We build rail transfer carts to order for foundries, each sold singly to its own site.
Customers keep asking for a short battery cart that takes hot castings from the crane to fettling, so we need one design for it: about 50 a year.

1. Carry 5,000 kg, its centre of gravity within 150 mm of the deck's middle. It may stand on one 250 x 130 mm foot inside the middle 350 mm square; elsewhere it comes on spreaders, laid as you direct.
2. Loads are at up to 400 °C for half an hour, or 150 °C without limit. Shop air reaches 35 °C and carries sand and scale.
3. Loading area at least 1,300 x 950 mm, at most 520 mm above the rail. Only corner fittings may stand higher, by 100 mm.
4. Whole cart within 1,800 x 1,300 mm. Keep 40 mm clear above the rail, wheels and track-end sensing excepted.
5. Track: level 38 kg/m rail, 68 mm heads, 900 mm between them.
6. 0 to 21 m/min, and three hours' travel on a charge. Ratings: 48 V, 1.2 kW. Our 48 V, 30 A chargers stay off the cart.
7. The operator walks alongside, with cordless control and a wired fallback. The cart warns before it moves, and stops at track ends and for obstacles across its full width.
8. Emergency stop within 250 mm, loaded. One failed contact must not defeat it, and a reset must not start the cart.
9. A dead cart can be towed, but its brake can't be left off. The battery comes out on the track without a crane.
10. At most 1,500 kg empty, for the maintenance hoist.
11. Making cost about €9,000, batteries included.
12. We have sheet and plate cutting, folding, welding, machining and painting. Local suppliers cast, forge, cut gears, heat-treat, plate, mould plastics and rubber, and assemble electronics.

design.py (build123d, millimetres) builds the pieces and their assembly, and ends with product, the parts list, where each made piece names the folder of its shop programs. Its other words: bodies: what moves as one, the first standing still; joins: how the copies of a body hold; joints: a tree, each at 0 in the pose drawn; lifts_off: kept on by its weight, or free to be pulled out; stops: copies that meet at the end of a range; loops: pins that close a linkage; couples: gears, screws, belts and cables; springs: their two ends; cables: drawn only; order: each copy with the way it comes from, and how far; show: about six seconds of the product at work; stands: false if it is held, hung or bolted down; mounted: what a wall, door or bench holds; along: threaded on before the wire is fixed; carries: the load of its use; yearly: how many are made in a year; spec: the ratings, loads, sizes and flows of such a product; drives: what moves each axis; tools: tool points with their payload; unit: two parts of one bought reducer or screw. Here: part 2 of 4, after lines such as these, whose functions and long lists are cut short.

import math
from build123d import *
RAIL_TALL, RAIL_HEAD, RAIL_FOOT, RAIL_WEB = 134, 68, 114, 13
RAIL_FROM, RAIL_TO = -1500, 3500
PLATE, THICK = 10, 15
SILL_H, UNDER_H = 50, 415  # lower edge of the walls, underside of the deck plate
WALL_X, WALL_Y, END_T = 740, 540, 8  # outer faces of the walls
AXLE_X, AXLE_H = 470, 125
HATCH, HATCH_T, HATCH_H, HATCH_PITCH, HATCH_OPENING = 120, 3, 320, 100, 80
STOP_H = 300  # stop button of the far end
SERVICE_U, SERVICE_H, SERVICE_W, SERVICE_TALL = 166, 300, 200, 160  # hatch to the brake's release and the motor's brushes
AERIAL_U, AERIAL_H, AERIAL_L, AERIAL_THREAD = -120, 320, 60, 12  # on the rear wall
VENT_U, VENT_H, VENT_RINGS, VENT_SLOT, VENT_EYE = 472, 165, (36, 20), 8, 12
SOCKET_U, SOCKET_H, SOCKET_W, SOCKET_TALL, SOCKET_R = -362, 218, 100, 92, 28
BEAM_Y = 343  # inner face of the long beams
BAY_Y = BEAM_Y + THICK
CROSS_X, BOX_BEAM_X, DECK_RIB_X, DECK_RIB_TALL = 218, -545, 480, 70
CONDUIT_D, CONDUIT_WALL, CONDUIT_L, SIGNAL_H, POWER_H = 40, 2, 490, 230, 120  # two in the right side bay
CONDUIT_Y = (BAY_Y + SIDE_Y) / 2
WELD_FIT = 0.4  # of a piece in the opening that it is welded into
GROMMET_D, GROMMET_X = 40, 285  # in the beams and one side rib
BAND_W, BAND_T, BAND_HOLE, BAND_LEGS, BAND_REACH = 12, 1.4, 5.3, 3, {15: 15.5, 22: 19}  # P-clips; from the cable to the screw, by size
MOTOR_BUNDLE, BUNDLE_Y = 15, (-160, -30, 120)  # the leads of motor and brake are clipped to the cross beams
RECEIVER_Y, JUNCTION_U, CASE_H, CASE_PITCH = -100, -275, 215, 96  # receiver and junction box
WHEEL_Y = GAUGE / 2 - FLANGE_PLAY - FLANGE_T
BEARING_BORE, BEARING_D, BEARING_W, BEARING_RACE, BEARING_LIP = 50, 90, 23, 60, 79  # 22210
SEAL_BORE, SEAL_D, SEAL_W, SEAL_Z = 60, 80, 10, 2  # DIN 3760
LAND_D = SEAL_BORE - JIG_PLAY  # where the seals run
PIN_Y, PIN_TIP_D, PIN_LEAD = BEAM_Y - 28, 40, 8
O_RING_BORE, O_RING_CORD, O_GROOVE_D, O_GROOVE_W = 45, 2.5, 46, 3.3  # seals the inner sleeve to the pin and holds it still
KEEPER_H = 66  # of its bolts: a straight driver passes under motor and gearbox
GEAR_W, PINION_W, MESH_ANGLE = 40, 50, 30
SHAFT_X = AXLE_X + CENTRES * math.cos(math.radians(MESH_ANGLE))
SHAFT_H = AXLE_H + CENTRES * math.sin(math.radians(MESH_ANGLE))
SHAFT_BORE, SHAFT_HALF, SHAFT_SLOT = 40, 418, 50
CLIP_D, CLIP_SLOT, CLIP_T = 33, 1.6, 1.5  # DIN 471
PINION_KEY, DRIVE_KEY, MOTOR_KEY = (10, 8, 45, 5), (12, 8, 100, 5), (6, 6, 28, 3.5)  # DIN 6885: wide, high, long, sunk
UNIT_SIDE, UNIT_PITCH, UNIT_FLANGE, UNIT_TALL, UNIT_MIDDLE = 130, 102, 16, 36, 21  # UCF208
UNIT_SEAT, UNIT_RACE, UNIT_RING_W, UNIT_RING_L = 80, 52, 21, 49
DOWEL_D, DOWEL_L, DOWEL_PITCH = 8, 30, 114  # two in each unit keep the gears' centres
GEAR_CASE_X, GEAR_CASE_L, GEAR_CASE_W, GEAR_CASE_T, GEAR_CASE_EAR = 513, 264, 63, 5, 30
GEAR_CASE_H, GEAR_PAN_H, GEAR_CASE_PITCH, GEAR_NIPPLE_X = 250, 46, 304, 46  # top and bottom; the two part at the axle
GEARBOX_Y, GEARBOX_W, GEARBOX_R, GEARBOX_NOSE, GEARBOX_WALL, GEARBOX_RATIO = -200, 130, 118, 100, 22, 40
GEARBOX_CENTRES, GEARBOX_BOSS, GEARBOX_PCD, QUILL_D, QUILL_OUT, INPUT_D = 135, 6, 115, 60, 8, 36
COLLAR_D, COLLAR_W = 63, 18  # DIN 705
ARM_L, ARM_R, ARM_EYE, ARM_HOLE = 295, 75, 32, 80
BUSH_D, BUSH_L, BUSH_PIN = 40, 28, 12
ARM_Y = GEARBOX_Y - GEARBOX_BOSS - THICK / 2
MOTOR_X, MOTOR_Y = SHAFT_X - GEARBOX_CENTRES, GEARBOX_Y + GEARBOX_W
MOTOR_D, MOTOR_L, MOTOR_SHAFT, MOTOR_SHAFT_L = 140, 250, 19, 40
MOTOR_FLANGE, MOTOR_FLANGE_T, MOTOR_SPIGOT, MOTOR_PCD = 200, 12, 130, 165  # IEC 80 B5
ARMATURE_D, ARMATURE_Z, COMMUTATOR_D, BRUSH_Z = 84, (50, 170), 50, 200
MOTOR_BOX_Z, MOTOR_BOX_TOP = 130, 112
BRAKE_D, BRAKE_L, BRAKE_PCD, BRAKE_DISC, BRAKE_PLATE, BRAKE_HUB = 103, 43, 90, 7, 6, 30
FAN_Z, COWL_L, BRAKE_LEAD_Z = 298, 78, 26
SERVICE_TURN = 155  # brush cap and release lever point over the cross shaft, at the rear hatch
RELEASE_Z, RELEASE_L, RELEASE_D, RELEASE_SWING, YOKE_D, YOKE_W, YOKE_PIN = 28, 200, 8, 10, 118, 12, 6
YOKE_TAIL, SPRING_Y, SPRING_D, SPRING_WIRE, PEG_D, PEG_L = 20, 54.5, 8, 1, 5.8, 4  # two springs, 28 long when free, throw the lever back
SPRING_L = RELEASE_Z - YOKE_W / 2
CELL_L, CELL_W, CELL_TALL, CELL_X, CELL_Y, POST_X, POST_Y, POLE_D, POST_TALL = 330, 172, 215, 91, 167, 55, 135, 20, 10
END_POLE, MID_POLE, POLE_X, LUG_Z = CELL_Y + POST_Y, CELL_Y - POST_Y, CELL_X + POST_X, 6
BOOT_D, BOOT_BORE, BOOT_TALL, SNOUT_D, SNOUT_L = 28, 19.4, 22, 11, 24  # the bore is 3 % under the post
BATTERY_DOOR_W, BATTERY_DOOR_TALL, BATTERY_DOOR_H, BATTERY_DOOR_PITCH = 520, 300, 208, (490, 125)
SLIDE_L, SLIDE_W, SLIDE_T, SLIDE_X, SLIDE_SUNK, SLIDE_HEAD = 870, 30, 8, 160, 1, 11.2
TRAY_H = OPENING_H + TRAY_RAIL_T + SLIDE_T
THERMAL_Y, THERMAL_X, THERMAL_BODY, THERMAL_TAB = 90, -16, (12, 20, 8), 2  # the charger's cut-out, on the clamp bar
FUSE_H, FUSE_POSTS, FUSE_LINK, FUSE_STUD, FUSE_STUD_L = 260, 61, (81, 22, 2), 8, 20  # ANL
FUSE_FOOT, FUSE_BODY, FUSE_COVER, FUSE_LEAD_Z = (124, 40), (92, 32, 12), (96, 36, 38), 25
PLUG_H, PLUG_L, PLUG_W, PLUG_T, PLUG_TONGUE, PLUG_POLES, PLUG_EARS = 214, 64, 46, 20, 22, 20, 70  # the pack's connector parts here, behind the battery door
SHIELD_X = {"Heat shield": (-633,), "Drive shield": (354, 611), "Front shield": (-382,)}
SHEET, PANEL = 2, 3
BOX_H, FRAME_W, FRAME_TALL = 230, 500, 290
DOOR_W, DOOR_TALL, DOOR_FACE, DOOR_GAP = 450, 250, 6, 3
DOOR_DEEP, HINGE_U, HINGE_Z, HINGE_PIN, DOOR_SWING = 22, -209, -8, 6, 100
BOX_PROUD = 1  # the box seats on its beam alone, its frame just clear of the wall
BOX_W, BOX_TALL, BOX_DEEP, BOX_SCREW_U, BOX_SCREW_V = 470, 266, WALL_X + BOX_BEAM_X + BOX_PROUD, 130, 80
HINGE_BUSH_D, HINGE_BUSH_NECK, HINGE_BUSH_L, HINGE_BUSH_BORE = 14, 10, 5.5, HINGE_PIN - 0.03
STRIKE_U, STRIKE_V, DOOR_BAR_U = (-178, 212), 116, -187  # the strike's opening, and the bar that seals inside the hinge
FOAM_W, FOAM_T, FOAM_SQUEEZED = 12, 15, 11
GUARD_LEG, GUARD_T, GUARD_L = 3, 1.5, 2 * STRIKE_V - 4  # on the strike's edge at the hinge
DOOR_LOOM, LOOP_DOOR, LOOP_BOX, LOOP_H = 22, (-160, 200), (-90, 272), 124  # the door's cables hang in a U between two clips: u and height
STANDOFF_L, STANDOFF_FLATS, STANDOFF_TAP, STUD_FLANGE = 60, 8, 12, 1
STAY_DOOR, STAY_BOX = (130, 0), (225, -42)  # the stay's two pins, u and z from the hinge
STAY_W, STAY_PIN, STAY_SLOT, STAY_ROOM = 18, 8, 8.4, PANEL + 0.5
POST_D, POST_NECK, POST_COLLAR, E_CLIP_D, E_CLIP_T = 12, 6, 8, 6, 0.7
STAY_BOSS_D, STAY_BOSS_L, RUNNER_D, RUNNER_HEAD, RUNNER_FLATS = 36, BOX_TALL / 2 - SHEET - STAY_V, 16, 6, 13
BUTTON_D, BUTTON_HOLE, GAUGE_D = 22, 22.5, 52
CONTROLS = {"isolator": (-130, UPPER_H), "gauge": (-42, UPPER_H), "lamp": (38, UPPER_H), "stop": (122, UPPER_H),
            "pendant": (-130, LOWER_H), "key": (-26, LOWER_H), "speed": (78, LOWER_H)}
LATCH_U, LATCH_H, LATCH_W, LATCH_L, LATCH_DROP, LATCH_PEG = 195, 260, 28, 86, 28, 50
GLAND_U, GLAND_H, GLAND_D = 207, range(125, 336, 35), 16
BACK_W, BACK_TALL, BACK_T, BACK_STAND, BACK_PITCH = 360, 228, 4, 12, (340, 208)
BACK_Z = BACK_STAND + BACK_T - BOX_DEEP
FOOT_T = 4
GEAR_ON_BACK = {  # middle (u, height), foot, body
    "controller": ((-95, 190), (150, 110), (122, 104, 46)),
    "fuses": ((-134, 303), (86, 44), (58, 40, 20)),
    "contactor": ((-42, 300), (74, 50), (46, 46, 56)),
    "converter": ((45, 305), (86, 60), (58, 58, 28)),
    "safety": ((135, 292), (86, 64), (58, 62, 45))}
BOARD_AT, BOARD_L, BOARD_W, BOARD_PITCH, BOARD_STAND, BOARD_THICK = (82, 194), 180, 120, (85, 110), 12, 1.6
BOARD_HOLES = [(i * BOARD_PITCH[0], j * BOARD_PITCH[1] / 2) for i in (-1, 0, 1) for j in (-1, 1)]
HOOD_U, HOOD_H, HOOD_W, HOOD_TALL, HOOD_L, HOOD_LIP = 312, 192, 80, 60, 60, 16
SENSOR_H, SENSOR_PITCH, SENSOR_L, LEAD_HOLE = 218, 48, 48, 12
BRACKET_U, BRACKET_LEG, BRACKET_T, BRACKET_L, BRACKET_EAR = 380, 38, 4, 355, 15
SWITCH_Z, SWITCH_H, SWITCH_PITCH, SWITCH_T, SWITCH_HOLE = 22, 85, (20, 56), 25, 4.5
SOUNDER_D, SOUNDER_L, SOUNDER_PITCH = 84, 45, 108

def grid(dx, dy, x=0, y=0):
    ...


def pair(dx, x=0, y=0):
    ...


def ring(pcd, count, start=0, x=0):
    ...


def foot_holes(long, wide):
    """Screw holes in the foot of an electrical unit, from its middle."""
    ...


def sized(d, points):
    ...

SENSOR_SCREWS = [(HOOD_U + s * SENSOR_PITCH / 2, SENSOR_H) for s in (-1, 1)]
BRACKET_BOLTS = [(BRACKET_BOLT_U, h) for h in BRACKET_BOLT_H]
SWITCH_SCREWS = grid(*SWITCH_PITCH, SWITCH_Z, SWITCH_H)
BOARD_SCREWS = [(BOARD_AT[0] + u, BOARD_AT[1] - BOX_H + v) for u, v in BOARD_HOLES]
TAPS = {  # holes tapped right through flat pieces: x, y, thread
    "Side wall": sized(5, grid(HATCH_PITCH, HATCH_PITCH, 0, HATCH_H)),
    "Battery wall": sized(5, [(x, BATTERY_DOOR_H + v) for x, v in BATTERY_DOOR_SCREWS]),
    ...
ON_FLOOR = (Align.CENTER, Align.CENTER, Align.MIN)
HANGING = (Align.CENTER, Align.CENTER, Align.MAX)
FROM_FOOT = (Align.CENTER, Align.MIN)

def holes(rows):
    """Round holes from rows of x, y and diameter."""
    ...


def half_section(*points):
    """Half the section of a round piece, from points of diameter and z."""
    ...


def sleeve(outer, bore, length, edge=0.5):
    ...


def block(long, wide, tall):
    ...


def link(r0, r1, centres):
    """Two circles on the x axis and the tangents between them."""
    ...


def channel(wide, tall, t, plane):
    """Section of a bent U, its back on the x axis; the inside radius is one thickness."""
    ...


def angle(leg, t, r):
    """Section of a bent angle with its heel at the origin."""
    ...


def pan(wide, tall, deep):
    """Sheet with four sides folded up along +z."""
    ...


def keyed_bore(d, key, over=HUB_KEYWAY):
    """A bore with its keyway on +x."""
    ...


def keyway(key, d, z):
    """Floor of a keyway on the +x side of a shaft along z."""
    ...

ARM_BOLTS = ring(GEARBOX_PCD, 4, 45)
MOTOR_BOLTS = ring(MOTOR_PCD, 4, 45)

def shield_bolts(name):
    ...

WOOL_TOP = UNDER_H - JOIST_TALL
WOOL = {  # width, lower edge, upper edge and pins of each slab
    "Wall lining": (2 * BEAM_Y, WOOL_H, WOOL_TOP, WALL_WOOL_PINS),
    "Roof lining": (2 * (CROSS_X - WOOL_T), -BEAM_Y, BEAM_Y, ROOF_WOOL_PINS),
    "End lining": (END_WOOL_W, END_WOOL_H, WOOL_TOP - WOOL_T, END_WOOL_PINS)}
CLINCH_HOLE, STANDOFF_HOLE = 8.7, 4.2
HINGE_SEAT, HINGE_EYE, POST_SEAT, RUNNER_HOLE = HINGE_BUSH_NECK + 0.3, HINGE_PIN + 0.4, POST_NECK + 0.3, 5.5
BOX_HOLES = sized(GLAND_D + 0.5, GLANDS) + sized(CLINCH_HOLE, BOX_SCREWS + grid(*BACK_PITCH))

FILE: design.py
def make_box():
    with BuildPart() as box:
        add(pan(BOX_W, BOX_TALL, BOX_DEEP))
        extrude(holes(BOX_HOLES), SHEET, mode=Mode.SUBTRACT)
        with Locations((HINGE_U, 0, BOX_DEEP + HINGE_Z)):
            Cylinder(HINGE_SEAT / 2, 2 * BOX_TALL, rotation=(90, 0, 0), mode=Mode.SUBTRACT)
        with Locations((HINGE_U + STAY_BOX[0], 0, BOX_DEEP + HINGE_Z + STAY_BOX[1])):
            Cylinder(RUNNER_HOLE / 2, BOX_TALL, rotation=(-90, 0, 0), align=ON_FLOOR, mode=Mode.SUBTRACT)
    return box.part


def make_box_frame():
    with BuildPart() as frame:
        with BuildSketch():
            RectangleRounded(FRAME_W, FRAME_TALL, 2)
            Rectangle(DOOR_W + 2 * DOOR_GAP, DOOR_TALL + 2 * DOOR_GAP, mode=Mode.SUBTRACT)
        extrude(amount=PANEL)
    return frame.part


def make_strike():
    """A ledge all round the box: the seal lies on it, and the latch's cam catches behind it."""
    with BuildPart() as strike:
        with BuildSketch():
            RectangleRounded(BOX_W - 2 * SHEET - WELD_FIT, BOX_TALL - 2 * SHEET - WELD_FIT, 2)
            with Locations((sum(STRIKE_U) / 2, 0)):
                RectangleRounded(STRIKE_U[1] - STRIKE_U[0], 2 * STRIKE_V, 2, mode=Mode.SUBTRACT)
        extrude(amount=PANEL)
    return strike.part


def make_strike_foam():
    """Drawn at its free thickness; the door's rim and its bar press into it."""
    left, right, top = DOOR_BAR_U - FOAM_W / 2, DOOR_W / 2 + DOOR_GAP, DOOR_TALL / 2 + DOOR_GAP
    with BuildPart() as foam:
        with BuildSketch(), Locations(((left + right) / 2, 0)):
            Rectangle(right - left, 2 * top)
            Rectangle(right - left - 2 * FOAM_W, 2 * (top - FOAM_W), mode=Mode.SUBTRACT)
        extrude(amount=FOAM_T)
    return foam.part


def make_edge_guard():
    """The strike's edge lies in its groove, at x = 0."""
    with BuildPart() as guard:
        with BuildSketch(Plane.XZ) as section:
            with Locations((-GUARD_LEG, -GUARD_T)):
                Rectangle(GUARD_LEG + GUARD_T, PANEL + 2 * GUARD_T, align=Align.MIN)
            fillet(section.vertices().group_by(Axis.X)[-1], GUARD_T)
            Rectangle(GUARD_LEG, PANEL, align=(Align.MAX, Align.MIN), mode=Mode.SUBTRACT)
        extrude(amount=GUARD_L / 2, both=True)
    return guard.part


def make_door_bar():
    """It stands on edge in the door, level with the rim."""
    with BuildPart() as bar:
        with BuildSketch() as sketch:
            Rectangle(DOOR_TALL - 2 * SHEET - WELD_FIT, DOOR_DEEP - SHEET, align=FROM_FOOT)
            fillet(sketch.vertices().group_by(Axis.Y)[0], SHEET)
        extrude(amount=SHEET)
    return bar.part


def make_hinge_bush():
    with BuildPart() as bush:
        revolve(half_section((HINGE_BUSH_BORE, -SHEET), (HINGE_BUSH_NECK, -SHEET), (HINGE_BUSH_NECK, 0), (HINGE_BUSH_D, 0),
                             (HINGE_BUSH_D, HINGE_BUSH_L - 0.5), (HINGE_BUSH_D - 1, HINGE_BUSH_L), (HINGE_BUSH_BORE, HINGE_BUSH_L)), Axis.Z)
    return bush.part


# The door is drawn from behind, so its x is -u.
DOOR_HOLES = [(-u, h - BOX_H, GAUGE_D + 0.5 if name == "gauge" else BUTTON_HOLE) for name, (u, h) in CONTROLS.items()]
DOOR_HOLES += [(-LATCH_U, LATCH_H - BOX_H, BUTTON_HOLE), (-LATCH_U, LATCH_H - LATCH_PEG - BOX_H, 6.3)]


def make_door():
    with BuildPart() as door:
        add(pan(DOOR_W, DOOR_TALL, DOOR_DEEP))
        extrude(holes(DOOR_HOLES), SHEET, mode=Mode.SUBTRACT)
        with Locations((-HINGE_U, 0, DOOR_FACE - HINGE_Z)):
            Cylinder(HINGE_EYE / 2, 2 * DOOR_TALL, rotation=(90, 0, 0), mode=Mode.SUBTRACT)
        with Locations((-HINGE_U - STAY_DOOR[0], 0, DOOR_FACE - HINGE_Z)):
            Cylinder(POST_SEAT / 2, DOOR_TALL, rotation=(-90, 0, 0), align=ON_FLOOR, mode=Mode.SUBTRACT)
    return door.part


def stay_span(swing):
    """From the door's post to the box's runner."""
    return Vector(STAY_BOX) - Vector(STAY_DOOR).rotate(Axis.Z, swing)


def make_door_stay():
    """The end of its slot stops the open door, and spares the hinge pins."""
    near, far = stay_span(0).length - 3, stay_span(DOOR_SWING).length - (STAY_SLOT - STAY_PIN) / 2
    with BuildPart() as stay:
        with BuildSketch():
            SlotCenterPoint((far / 2, 0), (0, 0), STAY_W)
            SlotCenterPoint(((near + far) / 2, 0), (far, 0), STAY_SLOT, mode=Mode.SUBTRACT)
            Circle(STAY_SLOT / 2, mode=Mode.SUBTRACT)
        extrude(amount=PANEL)
    return stay.part


POST_GROOVE = (STAY_ROOM, STAY_ROOM + E_CLIP_T + 0.05)
POST_L = POST_GROOVE[1] + 1.75


def make_door_post():
    with BuildPart() as post:
        revolve(half_section((0, -POST_COLLAR - SHEET), (POST_NECK, -POST_COLLAR - SHEET), (POST_NECK, -POST_COLLAR), (POST_D, -POST_COLLAR), (POST_D, 0), (STAY_PIN, 0),
                             (STAY_PIN, POST_GROOVE[0]), (E_CLIP_D, POST_GROOVE[0]), (E_CLIP_D, POST_GROOVE[1]), (STAY_PIN, POST_GROOVE[1]),
                             (STAY_PIN, POST_L - 0.5), (STAY_PIN - 1, POST_L), (0, POST_L)), Axis.Z)
    return post.part


def make_stay_boss():
    return sleeve(STAY_BOSS_D, RUNNER_HOLE, STAY_BOSS_L, 0)


def make_stay_runner():
    """A shouldered nut: its screw draws it up to the boss, and the stay slides on its shoulder."""
    with BuildPart() as runner:
        revolve(half_section((5, 0), (STAY_PIN, 0), (STAY_PIN, STAY_ROOM), (RUNNER_D, STAY_ROOM), (RUNNER_D, STAY_ROOM + RUNNER_HEAD), (5, STAY_ROOM + RUNNER_HEAD)), Axis.Z)
        with BuildSketch(Plane.XY.offset(STAY_ROOM + RUNNER_HEAD)):
            Circle(RUNNER_D)
            Rectangle(RUNNER_FLATS, 2 * RUNNER_D, mode=Mode.SUBTRACT)
        extrude(amount=-RUNNER_HEAD / 2, mode=Mode.SUBTRACT)
    return runner.part


def make_backplate():
    with BuildPart() as plate:
        with BuildSketch():
            RectangleRounded(BACK_W, BACK_TALL, 3)
            add(holes(sized(7, grid(*BACK_PITCH)) + sized(STANDOFF_HOLE, BOARD_SCREWS) + TAPS["Backplate"]), mode=Mode.SUBTRACT)
            add(holes([(LOOP_BOX[0] - BAND_REACH[DOOR_LOOM], LOOP_BOX[1] - BOX_H, 5.5)]), mode=Mode.SUBTRACT)
        extrude(amount=BACK_T)
    return plate.part


def make_relay_board():
    with BuildPart() as board:
        with BuildSketch():
            Rectangle(BOARD_L, BOARD_W)
            add(holes(sized(3.2, BOARD_HOLES)), mode=Mode.SUBTRACT)
        extrude(amount=BOARD_THICK)
    return board.part


def make_hood():
    with BuildPart() as hood:
        extrude(channel(HOOD_W, HOOD_TALL, SHEET, Plane.XZ), HOOD_L / 2, both=True)
    return hood.part


def make_hood_base():
    with BuildPart() as base:
        with BuildSketch():
            with Locations((HOOD_U, HOOD_H)):
                Rectangle(HOOD_W, HOOD_TALL + HOOD_LIP, align=FROM_FOOT)
            add(holes([(HOOD_U, SENSOR_H, LEAD_HOLE), *sized(5.5, SENSOR_SCREWS)]), mode=Mode.SUBTRACT)
        extrude(amount=SHEET)
    return base.part


def make_switch_bracket():
    """One leg lies on the wall along x, the other stands off it along z."""
    with BuildPart() as bracket:
        extrude(Plane.XZ * angle(BRACKET_LEG, BRACKET_T, BRACKET_T), -BRACKET_L)
        fillet(bracket.edges().filter_by(Axis.X).group_by(Axis.Z)[-1].sort_by(Axis.Y)[-1], BRACKET_EAR)
        extrude(holes([(u - BRACKET_U, h - SILL_H, 9) for u, h in BRACKET_BOLTS]), BRACKET_T, mode=Mode.SUBTRACT)
        with Locations(*[(0, h - SILL_H, z) for z, h in SWITCH_SCREWS]):
            Cylinder(SWITCH_HOLE / 2, BRACKET_T, rotation=(0, 90, 0), align=ON_FLOOR, mode=Mode.SUBTRACT)
    return bracket.part


# ======== Bought: track

def make_rail():
    foot, web_, head = RAIL_FOOT / 2, RAIL_WEB / 2, RAIL_HEAD / 2
    half = [(foot, 0), (foot, 9), (web_, 22), (web_, RAIL_TALL - 37), (head, RAIL_TALL - 28), (head, RAIL_TALL)]
    with BuildPart() as rail:
        with BuildSketch(Plane.YZ) as section:
            Polygon(*half, *[(-y, z) for y, z in half[::-1]], align=None)
            fillet([v for v in section.vertices() if v.Y > RAIL_TALL - 1 or abs(v.X) < RAIL_WEB], 13)
        extrude(amount=RAIL_TO - RAIL_FROM, dir=(1, 0, 0))
    return rail.part


# ======== Bought: running gear

def make_bearing_inner():
    return sleeve(BEARING_RACE, BEARING_BORE, BEARING_W, 1)


def make_bearing_outer():
    """The outer ring with its two rows of rollers."""
    with BuildPart() as part:
        revolve(half_section((BEARING_RACE + 0.1, 2), (BEARING_LIP, 2), (BEARING_LIP, 0), (BEARING_D - 2, 0), (BEARING_D, 1), (BEARING_D, BEARING_W - 1),
                             (BEARING_D - 2, BEARING_W), (BEARING_LIP, BEARING_W), (BEARING_LIP, BEARING_W - 2), (BEARING_RACE + 0.1, BEARING_W - 2)), Axis.Z)
    return part.part


def make_seal():
    """Its open side, at +z, is fitted outward: dust stays out, and spent grease can leave."""
    with BuildPart() as seal:
        revolve(half_section((SEAL_D - 1.4, 0), (SEAL_D, 1), (SEAL_D, SEAL_W - 1), (SEAL_D - 1.4, SEAL_W), (SEAL_D - 5.6, SEAL_W), (SEAL_D - 5.6, 2.8),
                             (SEAL_BORE + 6, 2.8), (SEAL_BORE + 7, 9.5), (SEAL_BORE + 4.6, 9.5), (LAND_D, 7.2), (SEAL_BORE + 4, 2.8), (SEAL_BORE + 4.4, 0)), Axis.Z)
    return seal.part


def make_o_ring():
    """As it lies stretched in its groove."""
    with BuildPart() as part:
        Torus((O_GROOVE_D + O_RING_CORD) / 2, O_RING_CORD / 2)
    return part.part


def make_grease_nipple():
    with BuildPart() as nipple:
        revolve(half_section((2.5, -5.5), (10, -5.5), (10, 0), (6, 0), (6, 3), (4.9, 4.4), (4.9, 5.8), (6.5, 6.8), (6.5, 7.9), (3.2, 10.5), (0, 10.5), (0, 3), (2.5, 3)), Axis.Z)
        with BuildSketch():
            RegularPolygon(5.5, 6, major_radius=False)
            Circle(1.25, mode=Mode.SUBTRACT)
        extrude(amount=3)
    return nipple.part


def make_unit_housing():
    with BuildPart() as housing:
        with BuildSketch():
            RectangleRounded(UNIT_SIDE, UNIT_SIDE, (UNIT_SIDE - UNIT_PITCH) / 2)
            add(holes(sized(16, grid(UNIT_PITCH, UNIT_PITCH)) + sized(DOWEL_D, pair(DOWEL_PITCH))), mode=Mode.SUBTRACT)
        extrude(amount=UNIT_FLANGE)
        with Locations((0, 0, UNIT_FLANGE)):
            Cone(50, 46, UNIT_TALL - UNIT_FLANGE, align=ON_FLOOR)
        with Locations((0, 0, UNIT_MIDDLE + 6)):
            Cylinder(3, 58, rotation=(90, 0, 0), align=ON_FLOOR)  # grease nipple
        with Locations((0, 0, UNIT_MIDDLE)):
            Sphere(UNIT_SEAT / 2 + 0.05, mode=Mode.SUBTRACT)
    return housing.part


def make_unit_dowel():
    """m6, with a thread to pull it by."""
    with BuildPart() as dowel:
        add(rod(DOWEL_D + 0.01, DOWEL_L, HANGING))
        Cylinder(2.1, 12, align=HANGING, mode=Mode.SUBTRACT)
    return dowel.part


def make_unit_outer():
    with BuildPart() as part, Locations((0, 0, UNIT_MIDDLE)):
        Sphere(UNIT_SEAT / 2)
        Cylinder(UNIT_SEAT, UNIT_RING_W, mode=Mode.INTERSECT)
        Cylinder(UNIT_RACE / 2 + 0.05, UNIT_RING_W, mode=Mode.SUBTRACT)
    return part.part


GRUBS = [Pos(0, 0, UNIT_RING_L - 6) * Rot(0, 0, turn) * Rot(0, 90, 0) for turn in (-60, 60)]  # z runs out from the shaft
COLLAR_SCREW = Pos(0, 0, COLLAR_W / 2) * Rot(90, 0, 0)


def make_unit_inner():
    with BuildPart() as part:
        with Locations((0, 0, 2)):
            add(sleeve(UNIT_RACE, SHAFT_BORE, UNIT_RING_L))
        with Locations(*GRUBS):
            Cylinder(4, UNIT_RACE, align=ON_FLOOR, mode=Mode.SUBTRACT)
    return part.part


def parallel_key(key):
    with BuildPart() as part:
        with BuildSketch():
            SlotOverall(key[2], key[0])
        extrude(amount=key[1])
    return part.part


def make_circlip():
    with BuildPart() as clip:
        with BuildSketch():
            with Locations((0, 0.8)):
                Circle(CLIP_D / 2 + 3.1)
            with Locations((0, -18)):
                Rectangle(15, 7)
            Circle(CLIP_D / 2, mode=Mode.SUBTRACT)
            Rectangle(5, CLIP_D, align=(Align.CENTER, Align.MAX), mode=Mode.SUBTRACT)
            add(holes(sized(2.5, [(-5, -19), (5, -19)])), mode=Mode.SUBTRACT)
        extrude(amount=CLIP_T)
    return clip.part


def make_collar():
    with BuildPart() as collar:
        add(sleeve(COLLAR_D, SHAFT_BORE, COLLAR_W))
        with Locations(COLLAR_SCREW):
            Cylinder(5, COLLAR_D, align=ON_FLOOR, mode=Mode.SUBTRACT)
    return collar.part


def make_rubber_bush():
    with BuildPart() as bush:
        revolve(half_section((BUSH_PIN + 0.2, -BUSH_L / 2), (20, -BUSH_L / 2), (20, -10), (BUSH_D, -10), (BUSH_D, 10), (20, 10), (20, BUSH_L / 2), (BUSH_PIN + 0.2, BUSH_L / 2)), Axis.Z)
    return bush.part


# ======== Bought: gearbox and brake motor

def make_gearbox_case():
    with BuildPart() as case:
        extrude(link(GEARBOX_R, GEARBOX_NOSE, GEARBOX_CENTRES), GEARBOX_W, dir=(0, 0, 1))
        fillet(case.edges().filter_by(Axis.Z, reverse=True), 5)
        Cylinder(ARM_R - 3, GEARBOX_BOSS, align=HANGING)
        with Locations((GEARBOX_CENTRES / 2, GEARBOX_NOSE, GEARBOX_W / 2)):
            Cylinder(9, 20, rotation=(-90, 0, 0), align=ON_FLOOR)  # breather
        extrude(Plane.XY.offset(GEARBOX_WALL) * link(GEARBOX_R - 9, GEARBOX_NOSE - 9, GEARBOX_CENTRES), GEARBOX_W - 2 * GEARBOX_WALL, dir=(0, 0, 1), mode=Mode.SUBTRACT)
        Cylinder(QUILL_D / 2 + 0.05, 3 * GEARBOX_W, mode=Mode.SUBTRACT)
        with Locations((GEARBOX_CENTRES, 0, GEARBOX_W)):
            Cylinder(INPUT_D / 2 + 0.05, GEARBOX_W - 8, align=HANGING, mode=Mode.SUBTRACT)
            Cylinder(MOTOR_SPIGOT / 2, 4, align=HANGING, mode=Mode.SUBTRACT)
            with Locations(*MOTOR_BOLTS):
                Cylinder(5, 18, align=HANGING, mode=Mode.SUBTRACT)
        with Locations(*[(x, y, -GEARBOX_BOSS) for x, y in ARM_BOLTS]):
            Cylinder(5, 20, align=ON_FLOOR, mode=Mode.SUBTRACT)
    return case.part


def make_gearbox_output():
    """The hollow shaft with its wheel; the teeth aren't drawn."""
    with BuildPart() as quill:
        with Locations((0, 0, -QUILL_OUT)):
            Cylinder(QUILL_D / 2, GEARBOX_W + 2 * QUILL_OUT, align=ON_FLOOR)
        with Locations((0, 0, GEARBOX_WALL + 0.2)):
            Cylinder(40, GEARBOX_W - 2 * GEARBOX_WALL - 0.4, align=ON_FLOOR)
        with Locations((0, 0, GEARBOX_WALL + 6)):
            Cylinder(104, 30, align=ON_FLOOR)
        extrude(keyed_bore(SHAFT_BORE, DRIVE_KEY), 2 * GEARBOX_W, both=True, mode=Mode.SUBTRACT)
    return quill.part


def make_gearbox_input():
    """The input sleeve with the early stages; its z is the motor's."""
    wheel = GEARBOX_WALL + 0.2 - GEARBOX_W
    with BuildPart() as part:
        revolve(half_section((0, 9 - GEARBOX_W), (INPUT_D, 9 - GEARBOX_W), (INPUT_D, wheel), (60, wheel), (60, -GEARBOX_WALL - 0.2), (INPUT_D, -GEARBOX_WALL - 0.2), (INPUT_D, -5), (0, -5)), Axis.Z)
        extrude(keyed_bore(MOTOR_SHAFT, MOTOR_KEY, 2.8), -MOTOR_SHAFT_L - 4, mode=Mode.SUBTRACT)
    return part.part


SPRING_SEATS = [(-YOKE_TAIL, s * SPRING_Y) for s in (-1, 1)]


def make_motor_stator():
    with BuildPart() as stator:
        revolve(half_section(
            (25.1, -3.5), (MOTOR_SPIGOT - 0.04, -3.5), (MOTOR_SPIGOT - 0.04, 0), (MOTOR_FLANGE, 0), (MOTOR_FLANGE, MOTOR_FLANGE_T), (MOTOR_D, MOTOR_FLANGE_T), (MOTOR_D, MOTOR_L),
            (25.1, MOTOR_L), (25.1, MOTOR_L - 20), (MOTOR_D - 16, MOTOR_L - 20), (MOTOR_D - 16, ARMATURE_Z[1]), (ARMATURE_D + 2, ARMATURE_Z[1]),
            (ARMATURE_D + 2, ARMATURE_Z[0]), (MOTOR_D - 16, ARMATURE_Z[0]), (MOTOR_D - 16, 20), (25.1, 20)), Axis.Z)
        extrude(holes(sized(11, MOTOR_BOLTS)), MOTOR_FLANGE_T, mode=Mode.SUBTRACT)
        with BuildSketch(Plane.XZ.offset(-MOTOR_BOX_TOP)), Locations((0, MOTOR_BOX_Z)):
            RectangleRounded(76, 80, 8)  # terminal box
        extrude(amount=MOTOR_BOX_TOP - 56)
        with Locations((0, 0, BRUSH_Z)), PolarLocations(COMMUTATOR_D / 2 + 4, 2, SERVICE_TURN):
            Cylinder(14, 52, rotation=(0, 90, 0), align=ON_FLOOR)  # brush holders with screw caps
            with Locations((-2, 0, 0)):
                Box(34, 12.2, 20.2, align=(Align.MIN, Align.CENTER, Align.CENTER), mode=Mode.SUBTRACT)
        with Locations(Location((0, 0, MOTOR_L), SERVICE_TURN)), Locations(*SPRING_SEATS):
            Cylinder(PEG_D / 2, PEG_L, align=ON_FLOOR)
    return stator.part


def make_motor_brush():
    with BuildPart() as brush:
        Box(COMMUTATOR_D / 2 + 36, 12, 20, align=(Align.MIN, Align.CENTER, Align.CENTER))
        Cylinder(COMMUTATOR_D / 2 + 0.05, 20, mode=Mode.SUBTRACT)
    return brush.part


MOTOR_KEY_Z = -MOTOR_SHAFT_L / 2 - 2


def make_motor_rotor():
    first, last = ARMATURE_Z
    with BuildPart() as rotor:
        revolve(half_section(
            (0, -MOTOR_SHAFT_L), (MOTOR_SHAFT, -MOTOR_SHAFT_L), (MOTOR_SHAFT, -3), (25, -3), (25, 20.2), (32, 20.2), (32, first - 18), (70, first - 14), (70, first), (ARMATURE_D, first),
            (ARMATURE_D, last), (70, last), (70, last + 12), (COMMUTATOR_D, last + 15), (COMMUTATOR_D, BRUSH_Z + 16), (32, BRUSH_Z + 16), (32, MOTOR_L - 20.2),
            (25, MOTOR_L - 20.2), (25, MOTOR_L), (MOTOR_SHAFT, MOTOR_L), (MOTOR_SHAFT, FAN_Z + 20), (0, FAN_Z + 20)), Axis.Z)
        with BuildSketch(keyway(MOTOR_KEY, MOTOR_SHAFT, MOTOR_KEY_Z)):
            SlotOverall(MOTOR_KEY[2], MOTOR_KEY[0])
        extrude(amount=MOTOR_KEY[1], mode=Mode.SUBTRACT)
    return rotor.part


def make_brake_coil():
    low = BRAKE_DISC + BRAKE_PLATE + 0.3
    with BuildPart() as coil:
        with Locations((0, 0, low)):
            add(sleeve(BRAKE_D, BRAKE_HUB + 1, BRAKE_L - low))
        extrude(holes(sized(9, ring(BRAKE_PCD, 3, 90))), BRAKE_L + 3)  # sleeves and screws
        with Locations((0, 0, RELEASE_Z)), PolarLocations(BRAKE_D / 2, 2, SERVICE_TURN + 90):
            Cylinder(YOKE_PIN / 2 + 0.05, 14, rotation=(0, 90, 0), mode=Mode.SUBTRACT)
    return coil.part


def make_brake_release():
    """Yoke and lever. While a hand holds it over, the plate is off the disc and the cart can be towed; let go, it springs back and the brake is on."""
    with BuildPart() as release:
        with BuildSketch():
            Circle(YOKE_D / 2)
            Circle(YOKE_D / 2 - 4, mode=Mode.SUBTRACT)
            with Locations((-YOKE_TAIL, 0)):
                Rectangle(YOKE_D, 2 * YOKE_D, align=(Align.MIN, Align.CENTER), mode=Mode.INTERSECT)
        extrude(amount=YOKE_W / 2, both=True)
        with PolarLocations(BRAKE_D / 2, 2, 90):
            Cylinder(YOKE_PIN / 2, 12, rotation=(0, 90, 0))
        with Locations(*SPRING_SEATS):
            Cylinder(SPRING_D / 2 + 1, YOKE_W)
            Cylinder(PEG_D / 2, YOKE_W / 2 + PEG_L, align=HANGING)
        with Locations((RELEASE_L, 0, 0)):
            Cylinder(RELEASE_D / 2, RELEASE_L - YOKE_D / 2 + 2, rotation=(0, -90, 0), align=ON_FLOOR)
            Sphere(12.5, rotation=(0, 90, 0))
    return release.part


def make_release_spring():
    return sleeve(SPRING_D, SPRING_D - 2 * SPRING_WIRE, SPRING_L, 0)


def make_brake_plate():
    with BuildPart() as plate:
        with BuildSketch(Plane.XY.offset(BRAKE_DISC + 0.05)):
            Circle(BRAKE_D / 2)
            add(holes([(0, 0, BRAKE_HUB + 1), *sized(9.2, ring(BRAKE_PCD, 3, 90))]), mode=Mode.SUBTRACT)
        extrude(amount=BRAKE_PLATE)
    return plate.part


def make_brake_disc():
    with BuildPart() as disc:
        revolve(half_section((MOTOR_SHAFT, 0.05), (BRAKE_PCD - 11, 0.05), (BRAKE_PCD - 11, BRAKE_DISC), (BRAKE_HUB, BRAKE_DISC), (BRAKE_HUB, 20), (MOTOR_SHAFT, 20)), Axis.Z)
    return disc.part


def make_motor_fan():
    with BuildPart() as fan:
        Cylinder(50, 2, align=ON_FLOOR)
        Cylinder(BRAKE_HUB / 2, 20, align=ON_FLOOR)
        with PolarLocations(37, 9):
            Box(48, 2, 20, align=ON_FLOOR)
        Cylinder(MOTOR_SHAFT / 2, 20, align=ON_FLOOR, mode=Mode.SUBTRACT)
    return fan.part


def make_motor_cowl():
    with BuildPart() as cowl:
        revolve(half_section((MOTOR_D, -12), (MOTOR_D + 3, -12), (MOTOR_D + 3, COWL_L - 6), (MOTOR_D - 9, COWL_L), (0, COWL_L), (0, COWL_L - 1.5), (MOTOR_D - 10, COWL_L - 1.5), (MOTOR_D, COWL_L - 6.5)), Axis.Z)
        with BuildSketch(Plane.XY.offset(COWL_L)), GridLocations(12, 0, 7, 1):
            Rectangle(6, 80)
        extrude(amount=-2, mode=Mode.SUBTRACT)
        with Locations((0, 0, BRAKE_LEAD_Z)):
            Cylinder(5, MOTOR_D, rotation=(0, 90, 0), align=ON_FLOOR, mode=Mode.SUBTRACT)  # for the brake's lead
        swing = math.radians(RELEASE_SWING)
        slot = (MOTOR_D + 3) / 2 * math.tan(swing) + RELEASE_D / 2 * (1 + 1 / math.cos(swing))
        with Locations(Location((0, 0, RELEASE_Z - RELEASE_D / 2 - 0.05), SERVICE_TURN)):  # its ends stop the release lever
            Box(MOTOR_D, RELEASE_D + 2, slot + 0.1, align=(Align.MIN, Align.CENTER, Align.MIN), mode=Mode.SUBTRACT)
    return cowl.part

# ======== Bought: electrics

def make_battery():
    with BuildPart() as battery:
        Box(CELL_W, CELL_L, CELL_TALL, align=ON_FLOOR)
        chamfer(battery.edges(), 5)
        with Locations((-POST_X, -POST_Y, CELL_TALL), (-POST_X, POST_Y, CELL_TALL)):
            Cylinder(POLE_D / 2, POST_TALL, align=ON_FLOOR)
    return battery.part


def make_terminal_boot():
    """It covers post, lug and bolt; the lead leaves by the snout, along +x."""
    with BuildPart() as boot:
        Cylinder(BOOT_D / 2, BOOT_TALL, align=ON_FLOOR)
        fillet(boot.edges().group_by(Axis.Z)[-1], 4)
        with Locations(Location((0, 0, LUG_Z), (0, 90, 0))):
            Cylinder(SNOUT_D / 2, SNOUT_L, align=ON_FLOOR)
            Cylinder(SNOUT_D / 2 - 2, SNOUT_L, align=ON_FLOOR, mode=Mode.SUBTRACT)
        Cylinder(BOOT_BORE / 2, BOOT_TALL - 2, align=ON_FLOOR, mode=Mode.SUBTRACT)
    return boot.part


def make_fuse_holder():
    with BuildPart() as holder:
        with BuildSketch():
            RectangleRounded(*FUSE_FOOT, 6)
            add(holes(sized(4.5, foot_holes(*FUSE_FOOT))), mode=Mode.SUBTRACT)
        extrude(amount=FOOT_T)
        with BuildSketch():
            RectangleRounded(*FUSE_BODY[:2], 4)
        extrude(amount=FUSE_BODY[2])
        extrude(holes(sized(FUSE_STUD, pair(FUSE_POSTS))), FUSE_BODY[2] + FUSE_STUD_L)
    return holder.part


def make_fuse_link():
    long, wide, t = FUSE_LINK
    with BuildPart() as fuse:
        with BuildSketch():
            RectangleRounded(long, wide, 4)
            add(holes(sized(FUSE_STUD + 0.7, pair(FUSE_POSTS))), mode=Mode.SUBTRACT)
        extrude(amount=t)
        Box(FUSE_POSTS - 26, wide, 9, align=ON_FLOOR)
    return fuse.part


def make_fuse_cover():
    """It clips over the holder's body; the leads come in by the notches at its ends."""
    with BuildPart() as cover:
        with BuildSketch(Plane.XY.offset(FOOT_T)):
            RectangleRounded(*FUSE_COVER[:2], 6)
        extrude(amount=FUSE_COVER[2] - FOOT_T)
        with BuildSketch():
            RectangleRounded(*FUSE_BODY[:2], 4)
        extrude(amount=FUSE_COVER[2] - 2, mode=Mode.SUBTRACT)
        Box(FUSE_FOOT[0], 10, FUSE_LEAD_Z + 5, align=ON_FLOOR, mode=Mode.SUBTRACT)
    return cover.part


def make_thermal_switch():
    """Potted in a lug; its screw is at the origin."""
    with BuildPart() as switch:
        with BuildSketch():
            SlotCenterPoint((THERMAL_X / 2, 0), (0, 0), 10)
            Circle(2.15, mode=Mode.SUBTRACT)
        extrude(amount=THERMAL_TAB)
        with Locations((THERMAL_X, 0)):
            Box(*THERMAL_BODY, align=ON_FLOOR)
    return switch.part


STUDS = {
    "controller": {"M1": (-45, -39), "M2": (-45, -13), "B-": (-45, 13), "B+": (41, 39), "key": (25, 18), "speed": (25, -6), "gauge": (25, -30), "signals": (50, -18)},
    "fuses": {"battery": (-15, 10), "charge": (-15, -10), "in": (15, 10), "control": (15, -10)},
    "contactor": {"in": (-12, 12), "out": (-12, -12), "coil": (14, -12)},
    "converter": {"+": (-18, 7), "-": (-18, -12), "24 V": (18, -12)},
    "safety": {"signals": (0, 12), "key in": (-18, 20), "key out": (-18, -18)}}
STUD_TALL = 12


def posted_unit(foot, body, posts):
    """An electrical unit: foot, body and terminal posts."""
    with BuildPart() as unit:
        with BuildSketch():
            RectangleRounded(*foot, 3)
            add(holes(sized(4.5, foot_holes(*foot))), mode=Mode.SUBTRACT)
        extrude(amount=FOOT_T)
        with BuildSketch(Plane.XY.offset(FOOT_T)):
            RectangleRounded(*body[:2], 4)
        extrude(amount=body[2])
        with Locations(*[(u, v, FOOT_T + body[2]) for u, v in posts]):
            Cylinder(4, STUD_TALL, align=ON_FLOOR)
    return unit.part


def back_unit(name):
    return posted_unit(*GEAR_ON_BACK[name][1:], STUDS[name].values())


def make_battery_socket():
    """Its mouth is at x = 0, and the plug goes in along +x."""
    with BuildPart() as socket:
        with BuildSketch(), Locations((PLUG_L / 2, 0)):
            SlotOverall(PLUG_EARS + 18, 20, rotation=90)
            add(holes(sized(8, [(0, -PLUG_EARS / 2), (0, PLUG_EARS / 2)])), mode=Mode.SUBTRACT)
        extrude(amount=FOOT_T)
        Box(PLUG_L, PLUG_W, PLUG_T, align=(Align.MIN, Align.CENTER, Align.MIN))
        with Locations((0, 0, PLUG_T / 2)):
            Box(2 * PLUG_TONGUE + 1, PLUG_W - 5.8, PLUG_T - 5.8, mode=Mode.SUBTRACT)
    return socket.part


def make_battery_plug():
    with BuildPart() as plug_, Locations((0, 0, PLUG_T / 2)):
        Box(PLUG_L - PLUG_TONGUE, PLUG_W, PLUG_T - 2, align=(Align.MAX, Align.CENTER, Align.CENTER))
        Box(2 * PLUG_TONGUE, PLUG_W - 6, PLUG_T - 6)
        with Locations((PLUG_TONGUE - PLUG_L + 4, 0, 0)):
            Box(8, PLUG_W + 12, PLUG_T - 2)  # grip
    return plug_.part


CASE_SIZE = (76, 110, 45)


def wall_case():
    """A sealed case with two ears."""
    with BuildPart() as case:
        with BuildSketch():
            SlotOverall(CASE_PITCH + 16, 20)
            add(holes(sized(5.5, pair(CASE_PITCH))), mode=Mode.SUBTRACT)
        extrude(amount=FOOT_T)
        with BuildSketch():
            RectangleRounded(*CASE_SIZE[:2], 8)
        extrude(amount=CASE_SIZE[2])
    return case.part


AERIAL_DEEP = END_T + 14


def make_aerial():
    with BuildPart() as aerial:
        revolve(half_section((0, -AERIAL_DEEP), (AERIAL_THREAD, -AERIAL_DEEP), (AERIAL_THREAD, 0), (22, 0), (22, 8), (12, 16), (10, AERIAL_L), (0, AERIAL_L)), Axis.Z)
        fillet(aerial.edges().group_by(Axis.Z)[-1], 3)
    return aerial.part


def make_sounder():
    with BuildPart() as sounder:
        with BuildSketch():
            SlotOverall(SOUNDER_PITCH + 18, 20, rotation=90)
            add(holes(sized(8, [(0, -SOUNDER_PITCH / 2), (0, SOUNDER_PITCH / 2)])), mode=Mode.SUBTRACT)
        extrude(amount=FOOT_T)
        Cylinder(SOUNDER_D / 2, SOUNDER_L, align=ON_FLOOR)
        Cone(SOUNDER_D / 2 - 2, 12, SOUNDER_L / 2, align=ON_FLOOR, mode=Mode.SUBTRACT)
    return sounder.part


SOCKET_L = 40


def make_charging_socket():
    """Its flange lies behind the wall; the spring lid fills the opening."""
    with BuildPart() as socket:
        with BuildSketch():
            RectangleRounded(SOCKET_W + 18, SOCKET_TALL + 18, 8)
            add(holes(sized(8, grid(SOCKET_W, SOCKET_TALL))), mode=Mode.SUBTRACT)
        extrude(amount=FOOT_T)
        Cylinder(28, SOCKET_L, align=ON_FLOOR)
        with BuildSketch():
            RectangleRounded(SOCKET_W - 4, SOCKET_TALL - 4, SOCKET_R - 2)
        extrude(amount=2 - END_T)
        Cylinder(36, END_T + 1, align=HANGING)
        chamfer(socket.edges().group_by(Axis.Z)[0], 2)
    return socket.part


def make_laser_sensor():
    with BuildPart() as sensor:
        with BuildSketch():
            RectangleRounded(SENSOR_PITCH + 14, 24, 3)
            add(holes(sized(5.5, [(-SENSOR_PITCH / 2, 0), (SENSOR_PITCH / 2, 0)])), mode=Mode.SUBTRACT)
        extrude(amount=FOOT_T)
        with BuildSketch():
            RectangleRounded(22, 46, 2)
        extrude(amount=SENSOR_L)
    return sensor.part


def make_sensor_window():
    return block(16, 34, 1.5)


SWITCH_L = SWITCH_PITCH[1] + 12


def make_limit_switch():
    """Roller plunger downward."""
    with BuildPart() as switch:
        with BuildSketch():
            RectangleRounded(SWITCH_PITCH[0] + 9, SWITCH_L, 2)
            add(holes(sized(4.3, grid(*SWITCH_PITCH))), mode=Mode.SUBTRACT)
        extrude(amount=SWITCH_T)
        with Locations((0, -SWITCH_L / 2, SWITCH_T / 2)):
            Box(22, 12, 22, align=(Align.CENTER, Align.MAX, Align.CENTER))
            Cylinder(5, 20, rotation=(90, 0, 0), align=ON_FLOOR)
            with Locations((0, -21, 0)):
                Cylinder(6.5, 5)
        with Locations((0, SWITCH_L / 2, SWITCH_T / 2)):
            Cylinder(7, 10, rotation=(-90, 0, 0), align=ON_FLOOR)  # cord grip
    return switch.part


BARREL_L, CONTACTS_L, PENDANT_L, LAMP_L = 14, 32, 40, 42


def panel_body(collar, tall, deep=BARREL_L, d=BUTTON_D):
    """Collar on the panel's face, threaded barrel behind it."""
    with BuildPart() as body:
        Cylinder(collar / 2, tall, align=ON_FLOOR)
        chamfer(body.edges().group_by(Axis.Z)[-1], 1)
        Cylinder(d / 2, deep, align=HANGING)
    return body.part


def panel_nut(d=BUTTON_D, tall=6):
    with BuildPart() as nut:
        with BuildSketch():
            Circle(d / 2 + 3.5)
            with PolarLocations(d / 2 + 3.5, 8):
                Circle(1.2, mode=Mode.SUBTRACT)
            Circle(d / 2, mode=Mode.SUBTRACT)
        extrude(amount=tall)
    return nut.part


def make_contacts():
    with BuildPart() as contacts:
        with Locations((0, 0, -BARREL_L)):
            Box(30, 30, 6, align=HANGING)
            Box(20, 38, CONTACTS_L, align=HANGING)
    return contacts.part


def mushroom(d, stem, foot, top):
    """A red head on its stem, between two heights above the panel."""
    with BuildPart() as head:
        with Locations((0, 0, top)):
            Cylinder(d / 2, 0.38 * d, align=HANGING)
        fillet(head.edges().group_by(Axis.Z)[-1], 0.16 * d)
        fillet(head.edges().group_by(Axis.Z)[0], 0.08 * d)
        with Locations((0, 0, foot)):
            Cylinder(stem / 2, top - foot - 2, align=ON_FLOOR)
    return head.part


COLLAR_TALL = 10
ISOLATOR_NECK, ISOLATOR_STEM, ISOLATOR_W, ISOLATOR_DEEP, ISOLATOR_POST_V, ISOLATOR_POST_Z = 10, 28, 56, 58, 18, 44


def make_isolator():
    with BuildPart() as body:
        Cylinder(BUTTON_D / 2, SHEET + ISOLATOR_NECK, align=ON_FLOOR)
        Cylinder(4, SHEET + ISOLATOR_STEM, align=ON_FLOOR)
        with BuildSketch():
            RectangleRounded(ISOLATOR_W, 60, 5)
        extrude(amount=-ISOLATOR_DEEP)
        with Locations(*[(-ISOLATOR_W / 2, v, -ISOLATOR_POST_Z) for v in (-ISOLATOR_POST_V, ISOLATOR_POST_V)]):
            Cylinder(4, STUD_TALL, rotation=(0, -90, 0), align=ON_FLOOR)
    return body.part


def make_isolator_knob():
    with BuildPart() as knob:
        add(mushroom(50, 28, ISOLATOR_NECK, 56))
        Cylinder(4, ISOLATOR_STEM + 2, align=ON_FLOOR, mode=Mode.SUBTRACT)
    return knob.part


def make_lamp_lens():
    with BuildPart() as lens:
        with Locations((0, 0, COLLAR_TALL - 3)):
            Cylinder(13, 8, align=ON_FLOOR)
        fillet(lens.edges().group_by(Axis.Z)[-1], 3)
    return lens.part


def handle(wide, long, tall):
    """A grip on a turning disc."""
    with BuildPart() as grip:
        with Locations((0, 0, COLLAR_TALL)):
            Cylinder(11.5, 3, align=ON_FLOOR)
            with BuildSketch(Plane.XY.offset(COLLAR_TALL)):
                SlotOverall(long, wide, rotation=90)
        extrude(amount=tall)
    return grip.part


PENDANT_NOSE = COLLAR_TALL + 7


def make_pendant_socket():
    with BuildPart() as socket:
        add(panel_body(36, COLLAR_TALL, PENDANT_L))
        Cylinder(BUTTON_D / 2, PENDANT_NOSE, align=ON_FLOOR)
    return socket.part


def make_pendant_cap():
    with BuildPart() as cap:
        revolve(half_section((0, PENDANT_NOSE + 1), (BUTTON_D, PENDANT_NOSE + 1), (BUTTON_D, COLLAR_TALL), (31, COLLAR_TALL), (31, 19), (24, 20), (24, 28), (20, 30), (0, 30)), Axis.Z)
    return cap.part


LATCH_T, LATCH_SPINDLE = 3, 10
CAM_Z = -DOOR_DEEP - FOAM_SQUEEZED - PANEL  # the cam's face, behind the strike
CAM_L, CAM_W, CAM_T, CAM_RAMP = 46, 24, 6, FOAM_T - FOAM_SQUEEZED + 1


def make_latch_body():
    with BuildPart() as body:
        with BuildSketch(), Locations((0, -LATCH_DROP)):
            RectangleRounded(LATCH_W, LATCH_L, 11)
        extrude(amount=LATCH_T)
        Cylinder(BUTTON_D / 2, -CAM_Z - 0.1, align=HANGING)
        with Locations((0, -LATCH_PEG, 0)):
            Cylinder(3, SHEET + 2, align=HANGING)
        Cylinder(LATCH_SPINDLE / 2 + 0.05, 3 * DOOR_DEEP, mode=Mode.SUBTRACT)
    return body.part


def make_latch_handle():
    with BuildPart() as lever:
        with BuildSketch(Plane.XY.offset(LATCH_T + 0.05)), Locations((0, 2 - LATCH_DROP)):
            SlotOverall(LATCH_L - 16, LATCH_W - 11, rotation=90)
        extrude(amount=3)
        with Locations((0, 0, CAM_Z)):
            Cylinder(LATCH_SPINDLE / 2, LATCH_T + 1 - CAM_Z, align=ON_FLOOR)
            Box(7, 7, CAM_T, align=HANGING)
    return lever.part


def make_latch_cam():
    with BuildPart() as cam:
        with BuildSketch(Plane.XY.offset(CAM_Z)):
            with Locations(((CAM_L - CAM_W) / 2, 0)):
                SlotOverall(CAM_L, CAM_W)
            Rectangle(7, 7, mode=Mode.SUBTRACT)
        extrude(amount=-CAM_T)
        chamfer(cam.faces().sort_by(Axis.Z)[-1].outer_wire().edges(), CAM_RAMP)  # rides up on the strike and draws the door in
    return cam.part


def make_gland():
    with BuildPart() as gland:
        with BuildSketch():
            RegularPolygon(9.5, 6, major_radius=False)
        extrude(amount=15)
        revolve(half_section((0, -8), (GLAND_D, -8), (GLAND_D, 0), (18, 0), (18, 18), (13, 23), (0, 23)), Axis.Z)
        Cylinder(5, 60, mode=Mode.SUBTRACT)
    return gland.part


def grommet(t):
    with BuildPart() as part:
        bore, lip = GROMMET_D - 8, GROMMET_D + 6
        revolve(half_section((bore, -3), (lip, -3), (lip, 0), (GROMMET_D, 0), (GROMMET_D, t), (lip, t), (lip, t + 3), (bore, t + 3)), Axis.Z)
    return part.part


def p_clip(d):
    """The bundle runs along y, and the screw stands at +x."""
    r, bend, reach = (d + BAND_T) / 2, 1 + BAND_T / 2, BAND_REACH[d]
    middle, upper, end = d / 2 + BAND_T, BAND_LEGS - BAND_T / 2, reach + BAND_W / 2
    fall = math.degrees(math.asin((middle - upper - bend) / (r + bend)))
    knee = (r + bend) * math.cos(math.radians(fall))
    with BuildPart() as clip:
        with BuildLine(Plane.XZ) as path:
            Line((end, BAND_T / 2), (0, BAND_T / 2))
            CenterArc((0, middle), r, -90, -270 - fall)
            CenterArc((knee, upper + bend), bend, 180 - fall, 90 + fall)
            Line((knee, upper), (end, upper))
        with BuildSketch(Plane((end, 0, BAND_T / 2), (0, 1, 0), (-1, 0, 0))):
            Rectangle(BAND_W, BAND_T)
        sweep(path=path.line)
        extrude(holes([(reach, 0, BAND_HOLE)]), BAND_LEGS, mode=Mode.SUBTRACT)
        fillet(clip.edges().filter_by(Axis.Z).group_by(Axis.X)[-1], 0.4 * BAND_W)
    return clip.part


def make_conduit_bush():
    """Keeps the cables off the tube's cut end, which lies at z = 0."""
    with BuildPart() as bush:
        seat = CONDUIT_D - 2 * CONDUIT_WALL
        revolve(half_section((seat - 4, -8), (seat - 1, -8), (seat, -7), (seat, 0), (CONDUIT_D, 0), (CONDUIT_D, 3), (seat - 4, 3)), Axis.Z)
        fillet(bush.edges().group_by(Axis.Z)[-1], 1.5)
    return bush.part


def make_lead_bush():
    """Lines a lead's hole in an end wall; its lip lies inside."""
    with BuildPart() as bush:
        bore = LEAD_HOLE - 3
        revolve(half_section((bore, -2), (LEAD_HOLE + 3, -2), (LEAD_HOLE + 3, 0), (LEAD_HOLE, 0), (LEAD_HOLE, END_T - 1), (LEAD_HOLE - 1, END_T), (bore, END_T)), Axis.Z)
    return bush.part


# ======== Bought: fasteners

HEXAGON = {4: (7, 2.8, 3.2), 6: (10, 4, 5.2), 8: (13, 5.3, 6.8), 10: (16, 6.4, 8.4), 12: (18, 7.5, 10.8), 14: (21, 8.8, 12.8), 16: (22, 0, 5)}  # flats, head, nut


def hex_bolt(d, length):
    with BuildPart() as bolt:
        with BuildSketch():
            RegularPolygon(HEXAGON[d][0] / 2, 6, major_radius=False)
        extrude(amount=HEXAGON[d][1])
        Cylinder(d / 2, length, align=HANGING)
    return bolt.part


def hex_nut(d, insert=0):
    with BuildPart() as nut:
        with BuildSketch():
            RegularPolygon(HEXAGON[d][0] / 2, 6, major_radius=False)
        extrude(amount=HEXAGON[d][2])
        if insert:
            Cylinder(HEXAGON[d][0] / 2 - 0.6, HEXAGON[d][2] + insert, align=ON_FLOOR)
        Cylinder(d / 2, 4 * d, mode=Mode.SUBTRACT)
    return nut.part


def screw(d, length, head, tall, crown):
    """A round head with its socket; crown rounds the head's edge."""
    with BuildPart() as part:
        Cylinder(head / 2, tall, align=ON_FLOOR)
        fillet(part.edges().group_by(Axis.Z)[-1], crown)
        Cylinder(d / 2, length, align=HANGING)
        with BuildSketch(Plane.XY.offset(tall)):
            RegularPolygon(0.33 * d, 6, major_radius=False)
        extrude(amount=-0.55 * tall, mode=Mode.SUBTRACT)
    return part.part


def set_screw(d, length):
    with BuildPart() as part:
        Cylinder(d / 2, length, align=HANGING)
        with BuildSketch():
            RegularPolygon(d / 4, 6, major_radius=False)
        extrude(amount=-0.4 * d, mode=Mode.SUBTRACT)
    return part.part


def countersunk_screw(d, length, head):
    with BuildPart() as part:
        revolve(half_section((0, 0), (head, 0), (d, (d - head) / 2), (d, -length), (0, -length)), Axis.Z)
        with BuildSketch():
            RegularPolygon(0.3 * d, 6, major_radius=False)
        extrude(amount=-0.4 * d, mode=Mode.SUBTRACT)
    return part.part


def weld_stud(d, length):
    with BuildPart() as stud:
        Cylinder(d / 2 + 0.75, STUD_FLANGE, align=ON_FLOOR)
        Cylinder(d / 2, length, align=ON_FLOOR)
    return stud.part


def make_loom_standoff():
    with BuildPart() as standoff:
        with BuildSketch():
            RegularPolygon(STANDOFF_FLATS / 2, 6, major_radius=False)
        extrude(amount=STANDOFF_L)
        with Locations((0, 0, STANDOFF_TAP / 2), (0, 0, STANDOFF_L - STANDOFF_TAP / 2)):
            Cylinder(2.5, STANDOFF_TAP, mode=Mode.SUBTRACT)
    return standoff.part


def rod(d, length, align=ON_FLOOR):
    with BuildPart() as part:
        Cylinder(d / 2, length, align=align)
        chamfer(part.edges().filter_by(GeomType.CIRCLE), 0.6)
    return part.part


def make_e_clip():
    with BuildPart() as clip:
        with BuildSketch():
            Circle(E_CLIP_D)
            Circle(E_CLIP_D / 2, mode=Mode.SUBTRACT)
            Rectangle(2 * E_CLIP_D, 5.26, align=(Align.MIN, Align.CENTER), mode=Mode.SUBTRACT)
        extrude(amount=E_CLIP_T)
    return clip.part


def make_clinch_nut():
    with BuildPart() as nut:
        revolve(half_section((6, -0.9), (CLINCH_HOLE, -0.9), (CLINCH_HOLE, 0), (11, 0), (11, 4), (6, 4)), Axis.Z)
    return nut.part


# ======== Places

X, Y, Z = Vector(1, 0, 0), Vector(0, 1, 0), Vector(0, 0, 1)
HALF_TURN, FLIP = Rot(0, 0, 180), Rot(180, 0, 0)
SIDES = (-1, 1)
CORNERS = [(sx, sy) for sx in SIDES for sy in SIDES]  # the two idle wheels come first
MESH = Vector(math.cos(math.radians(MESH_ANGLE)), 0, math.sin(math.radians(MESH_ANGLE)))


def at(x, y, h, up=Z, along=X):
    return Plane(origin=(x, y, RAIL_TALL + h), x_dir=along, z_dir=up).location


def across(x):
    """For a plate that stands across the cart, from x toward the rear."""
    return at(x, 0, 0, X, Y)


def on(places, z=0, points=((0, 0),), turn=Location()):
    """Copies at the points of each place, z along its axis."""
    return [place * Pos(x, y, z) * turn for place in places for x, y in points]


def both(place):
    return [place, HALF_TURN * place]


FRONT = at(-WALL_X, 0, 0, -X, -Y)
ENDS = both(FRONT)
FLANKS = both(at(0, -WALL_Y, 0, -Y))
RIM = FRONT * Pos(0, 0, BOX_PROUD)
BOX = RIM * Pos(0, BOX_H, 0)
BACK = BOX * Pos(0, 0, BACK_Z)
ON_DOOR = {name: RIM * Pos(u, h, DOOR_FACE) for name, (u, h) in CONTROLS.items()}
LATCH = RIM * Pos(LATCH_U, LATCH_H, DOOR_FACE)
REAR_STOP = ENDS[1] * Pos(0, STOP_H, HATCH_T)
STOPS = [ON_DOOR["stop"], REAR_STOP]
WHEELS = [at(sx * AXLE_X, sy * WHEEL_Y, AXLE_H, sy * Y, MESH) for sx, sy in CORNERS]
PINS = [at(sx * AXLE_X, sy * PIN_Y, AXLE_H, sy * Y, -Z) for sx, sy in CORNERS]
SHAFT = at(SHAFT_X, 0, SHAFT_H, Y, MESH)
GEARBOX = at(SHAFT_X, GEARBOX_Y, SHAFT_H, Y, -X)
MOTOR = at(MOTOR_X, MOTOR_Y, SHAFT_H, Y, -X)
UNITS = [at(SHAFT_X, s * BEAM_Y, SHAFT_H, -s * Y, -s * X) for s in SIDES]
COLLARS = [GEARBOX * Pos(0, 0, z) for z in (-QUILL_OUT - COLLAR_W, GEARBOX_W + QUILL_OUT)]
RELEASE = MOTOR * Pos(0, 0, MOTOR_L + RELEASE_Z) * Rot(0, 0, SERVICE_TURN)
KEEPERS = [at(sx * AXLE_X, sy * BEAM_Y, KEEPER_H, -sy * Y, Z) for sx, sy in CORNERS]
GEAR_CASES = [at(GEAR_CASE_X, s * (BAY_Y + GEAR_CASE_W / 2), GEAR_CASE_H, -Z) for s in SIDES]
EYE = at(SHAFT_X - ARM_L, ARM_Y, SHAFT_H, Y)
CASES = [at(-CROSS_X - PLATE, RECEIVER_Y, CASE_H, -X, -Y), ENDS[1] * Pos(JUNCTION_U, CASE_H, -END_T) * FLIP]
AERIAL = ENDS[1] * Pos(AERIAL_U, AERIAL_H)
SHIELDS = {name: [at(x, 0, UNDER_H, -Z) for x in row] for name, row in SHIELD_X.items()}
BOSSES = [boss for name, places in SHIELDS.items() for boss in on(places, 0, shield_bolts(name))]
FIBRE = {"Heat shield": "Fibre board", "Drive shield": "Drive fibre board", "Front shield": "Front fibre board"}
BEAMS = [at(0, y, 0, -Y) for y in (-BEAM_Y, BAY_Y)]
LININGS = {"Wall lining": both(across(-CROSS_X)), "Roof lining": [at(0, 0, WOOL_TOP, -Z)], "End lining": [at(0, -BEAM_Y, 0, Y, -X)]}
WOOL_PINS = [pin for name, places in LININGS.items() for pin in on(places, 0, WOOL[name][3])]
SLIDES = [at(s * SLIDE_X, WALL_Y, TRAY_H - SLIDE_T, Z, -Y) for s in SIDES]
BATTERY_DOOR = on(FLANKS[1:], 0, [(0, BATTERY_DOOR_H)])
CABLE_CLIPS = [at(sx * (CROSS_X + PLATE), y, POWER_H, sx * X, Z) for sx, row in ((-1, BUNDLE_Y), (1, BUNDLE_Y[:2])) for y in row]
LOOM_CLIPS = [RIM * Pos(*LOOP_DOOR, DOOR_FACE - SHEET - STUD_FLANGE - STANDOFF_L) * FLIP, RIM * Pos(*LOOP_BOX, BACK_Z + STANDOFF_L) * HALF_TURN]
LOOM_SCREW = [(BAND_REACH[DOOR_LOOM], 0)]
CONNECTOR = at(-CROSS_X, CONDUIT_Y, PLUG_H, X, -Z)
SOUNDERS = on(ENDS, -END_T, [(VENT_U, VENT_H)], FLIP)
SOCKET = on([FRONT], -END_T, [(SOCKET_U, SOCKET_H)], FLIP)
EARS = on(SOUNDERS, 0, [(0, s * SOUNDER_PITCH / 2) for s in SIDES]) + on(SOCKET, 0, grid(SOCKET_W, SOCKET_TALL))
EARS += on([CONNECTOR], 0, [(PLUG_L / 2, s * PLUG_EARS / 2) for s in SIDES])
HATCHES = on(FLANKS[:1], 0, [(0, HATCH_H)]) + on(ENDS[1:], 0, [(0, STOP_H)])
SERVICE = on(ENDS[1:], 0, [(SERVICE_U, SERVICE_H)])
SWITCHES = [end * Pos(BRACKET_U, SWITCH_H, SWITCH_Z) * Rot(0, -90, 0) for end in ENDS]
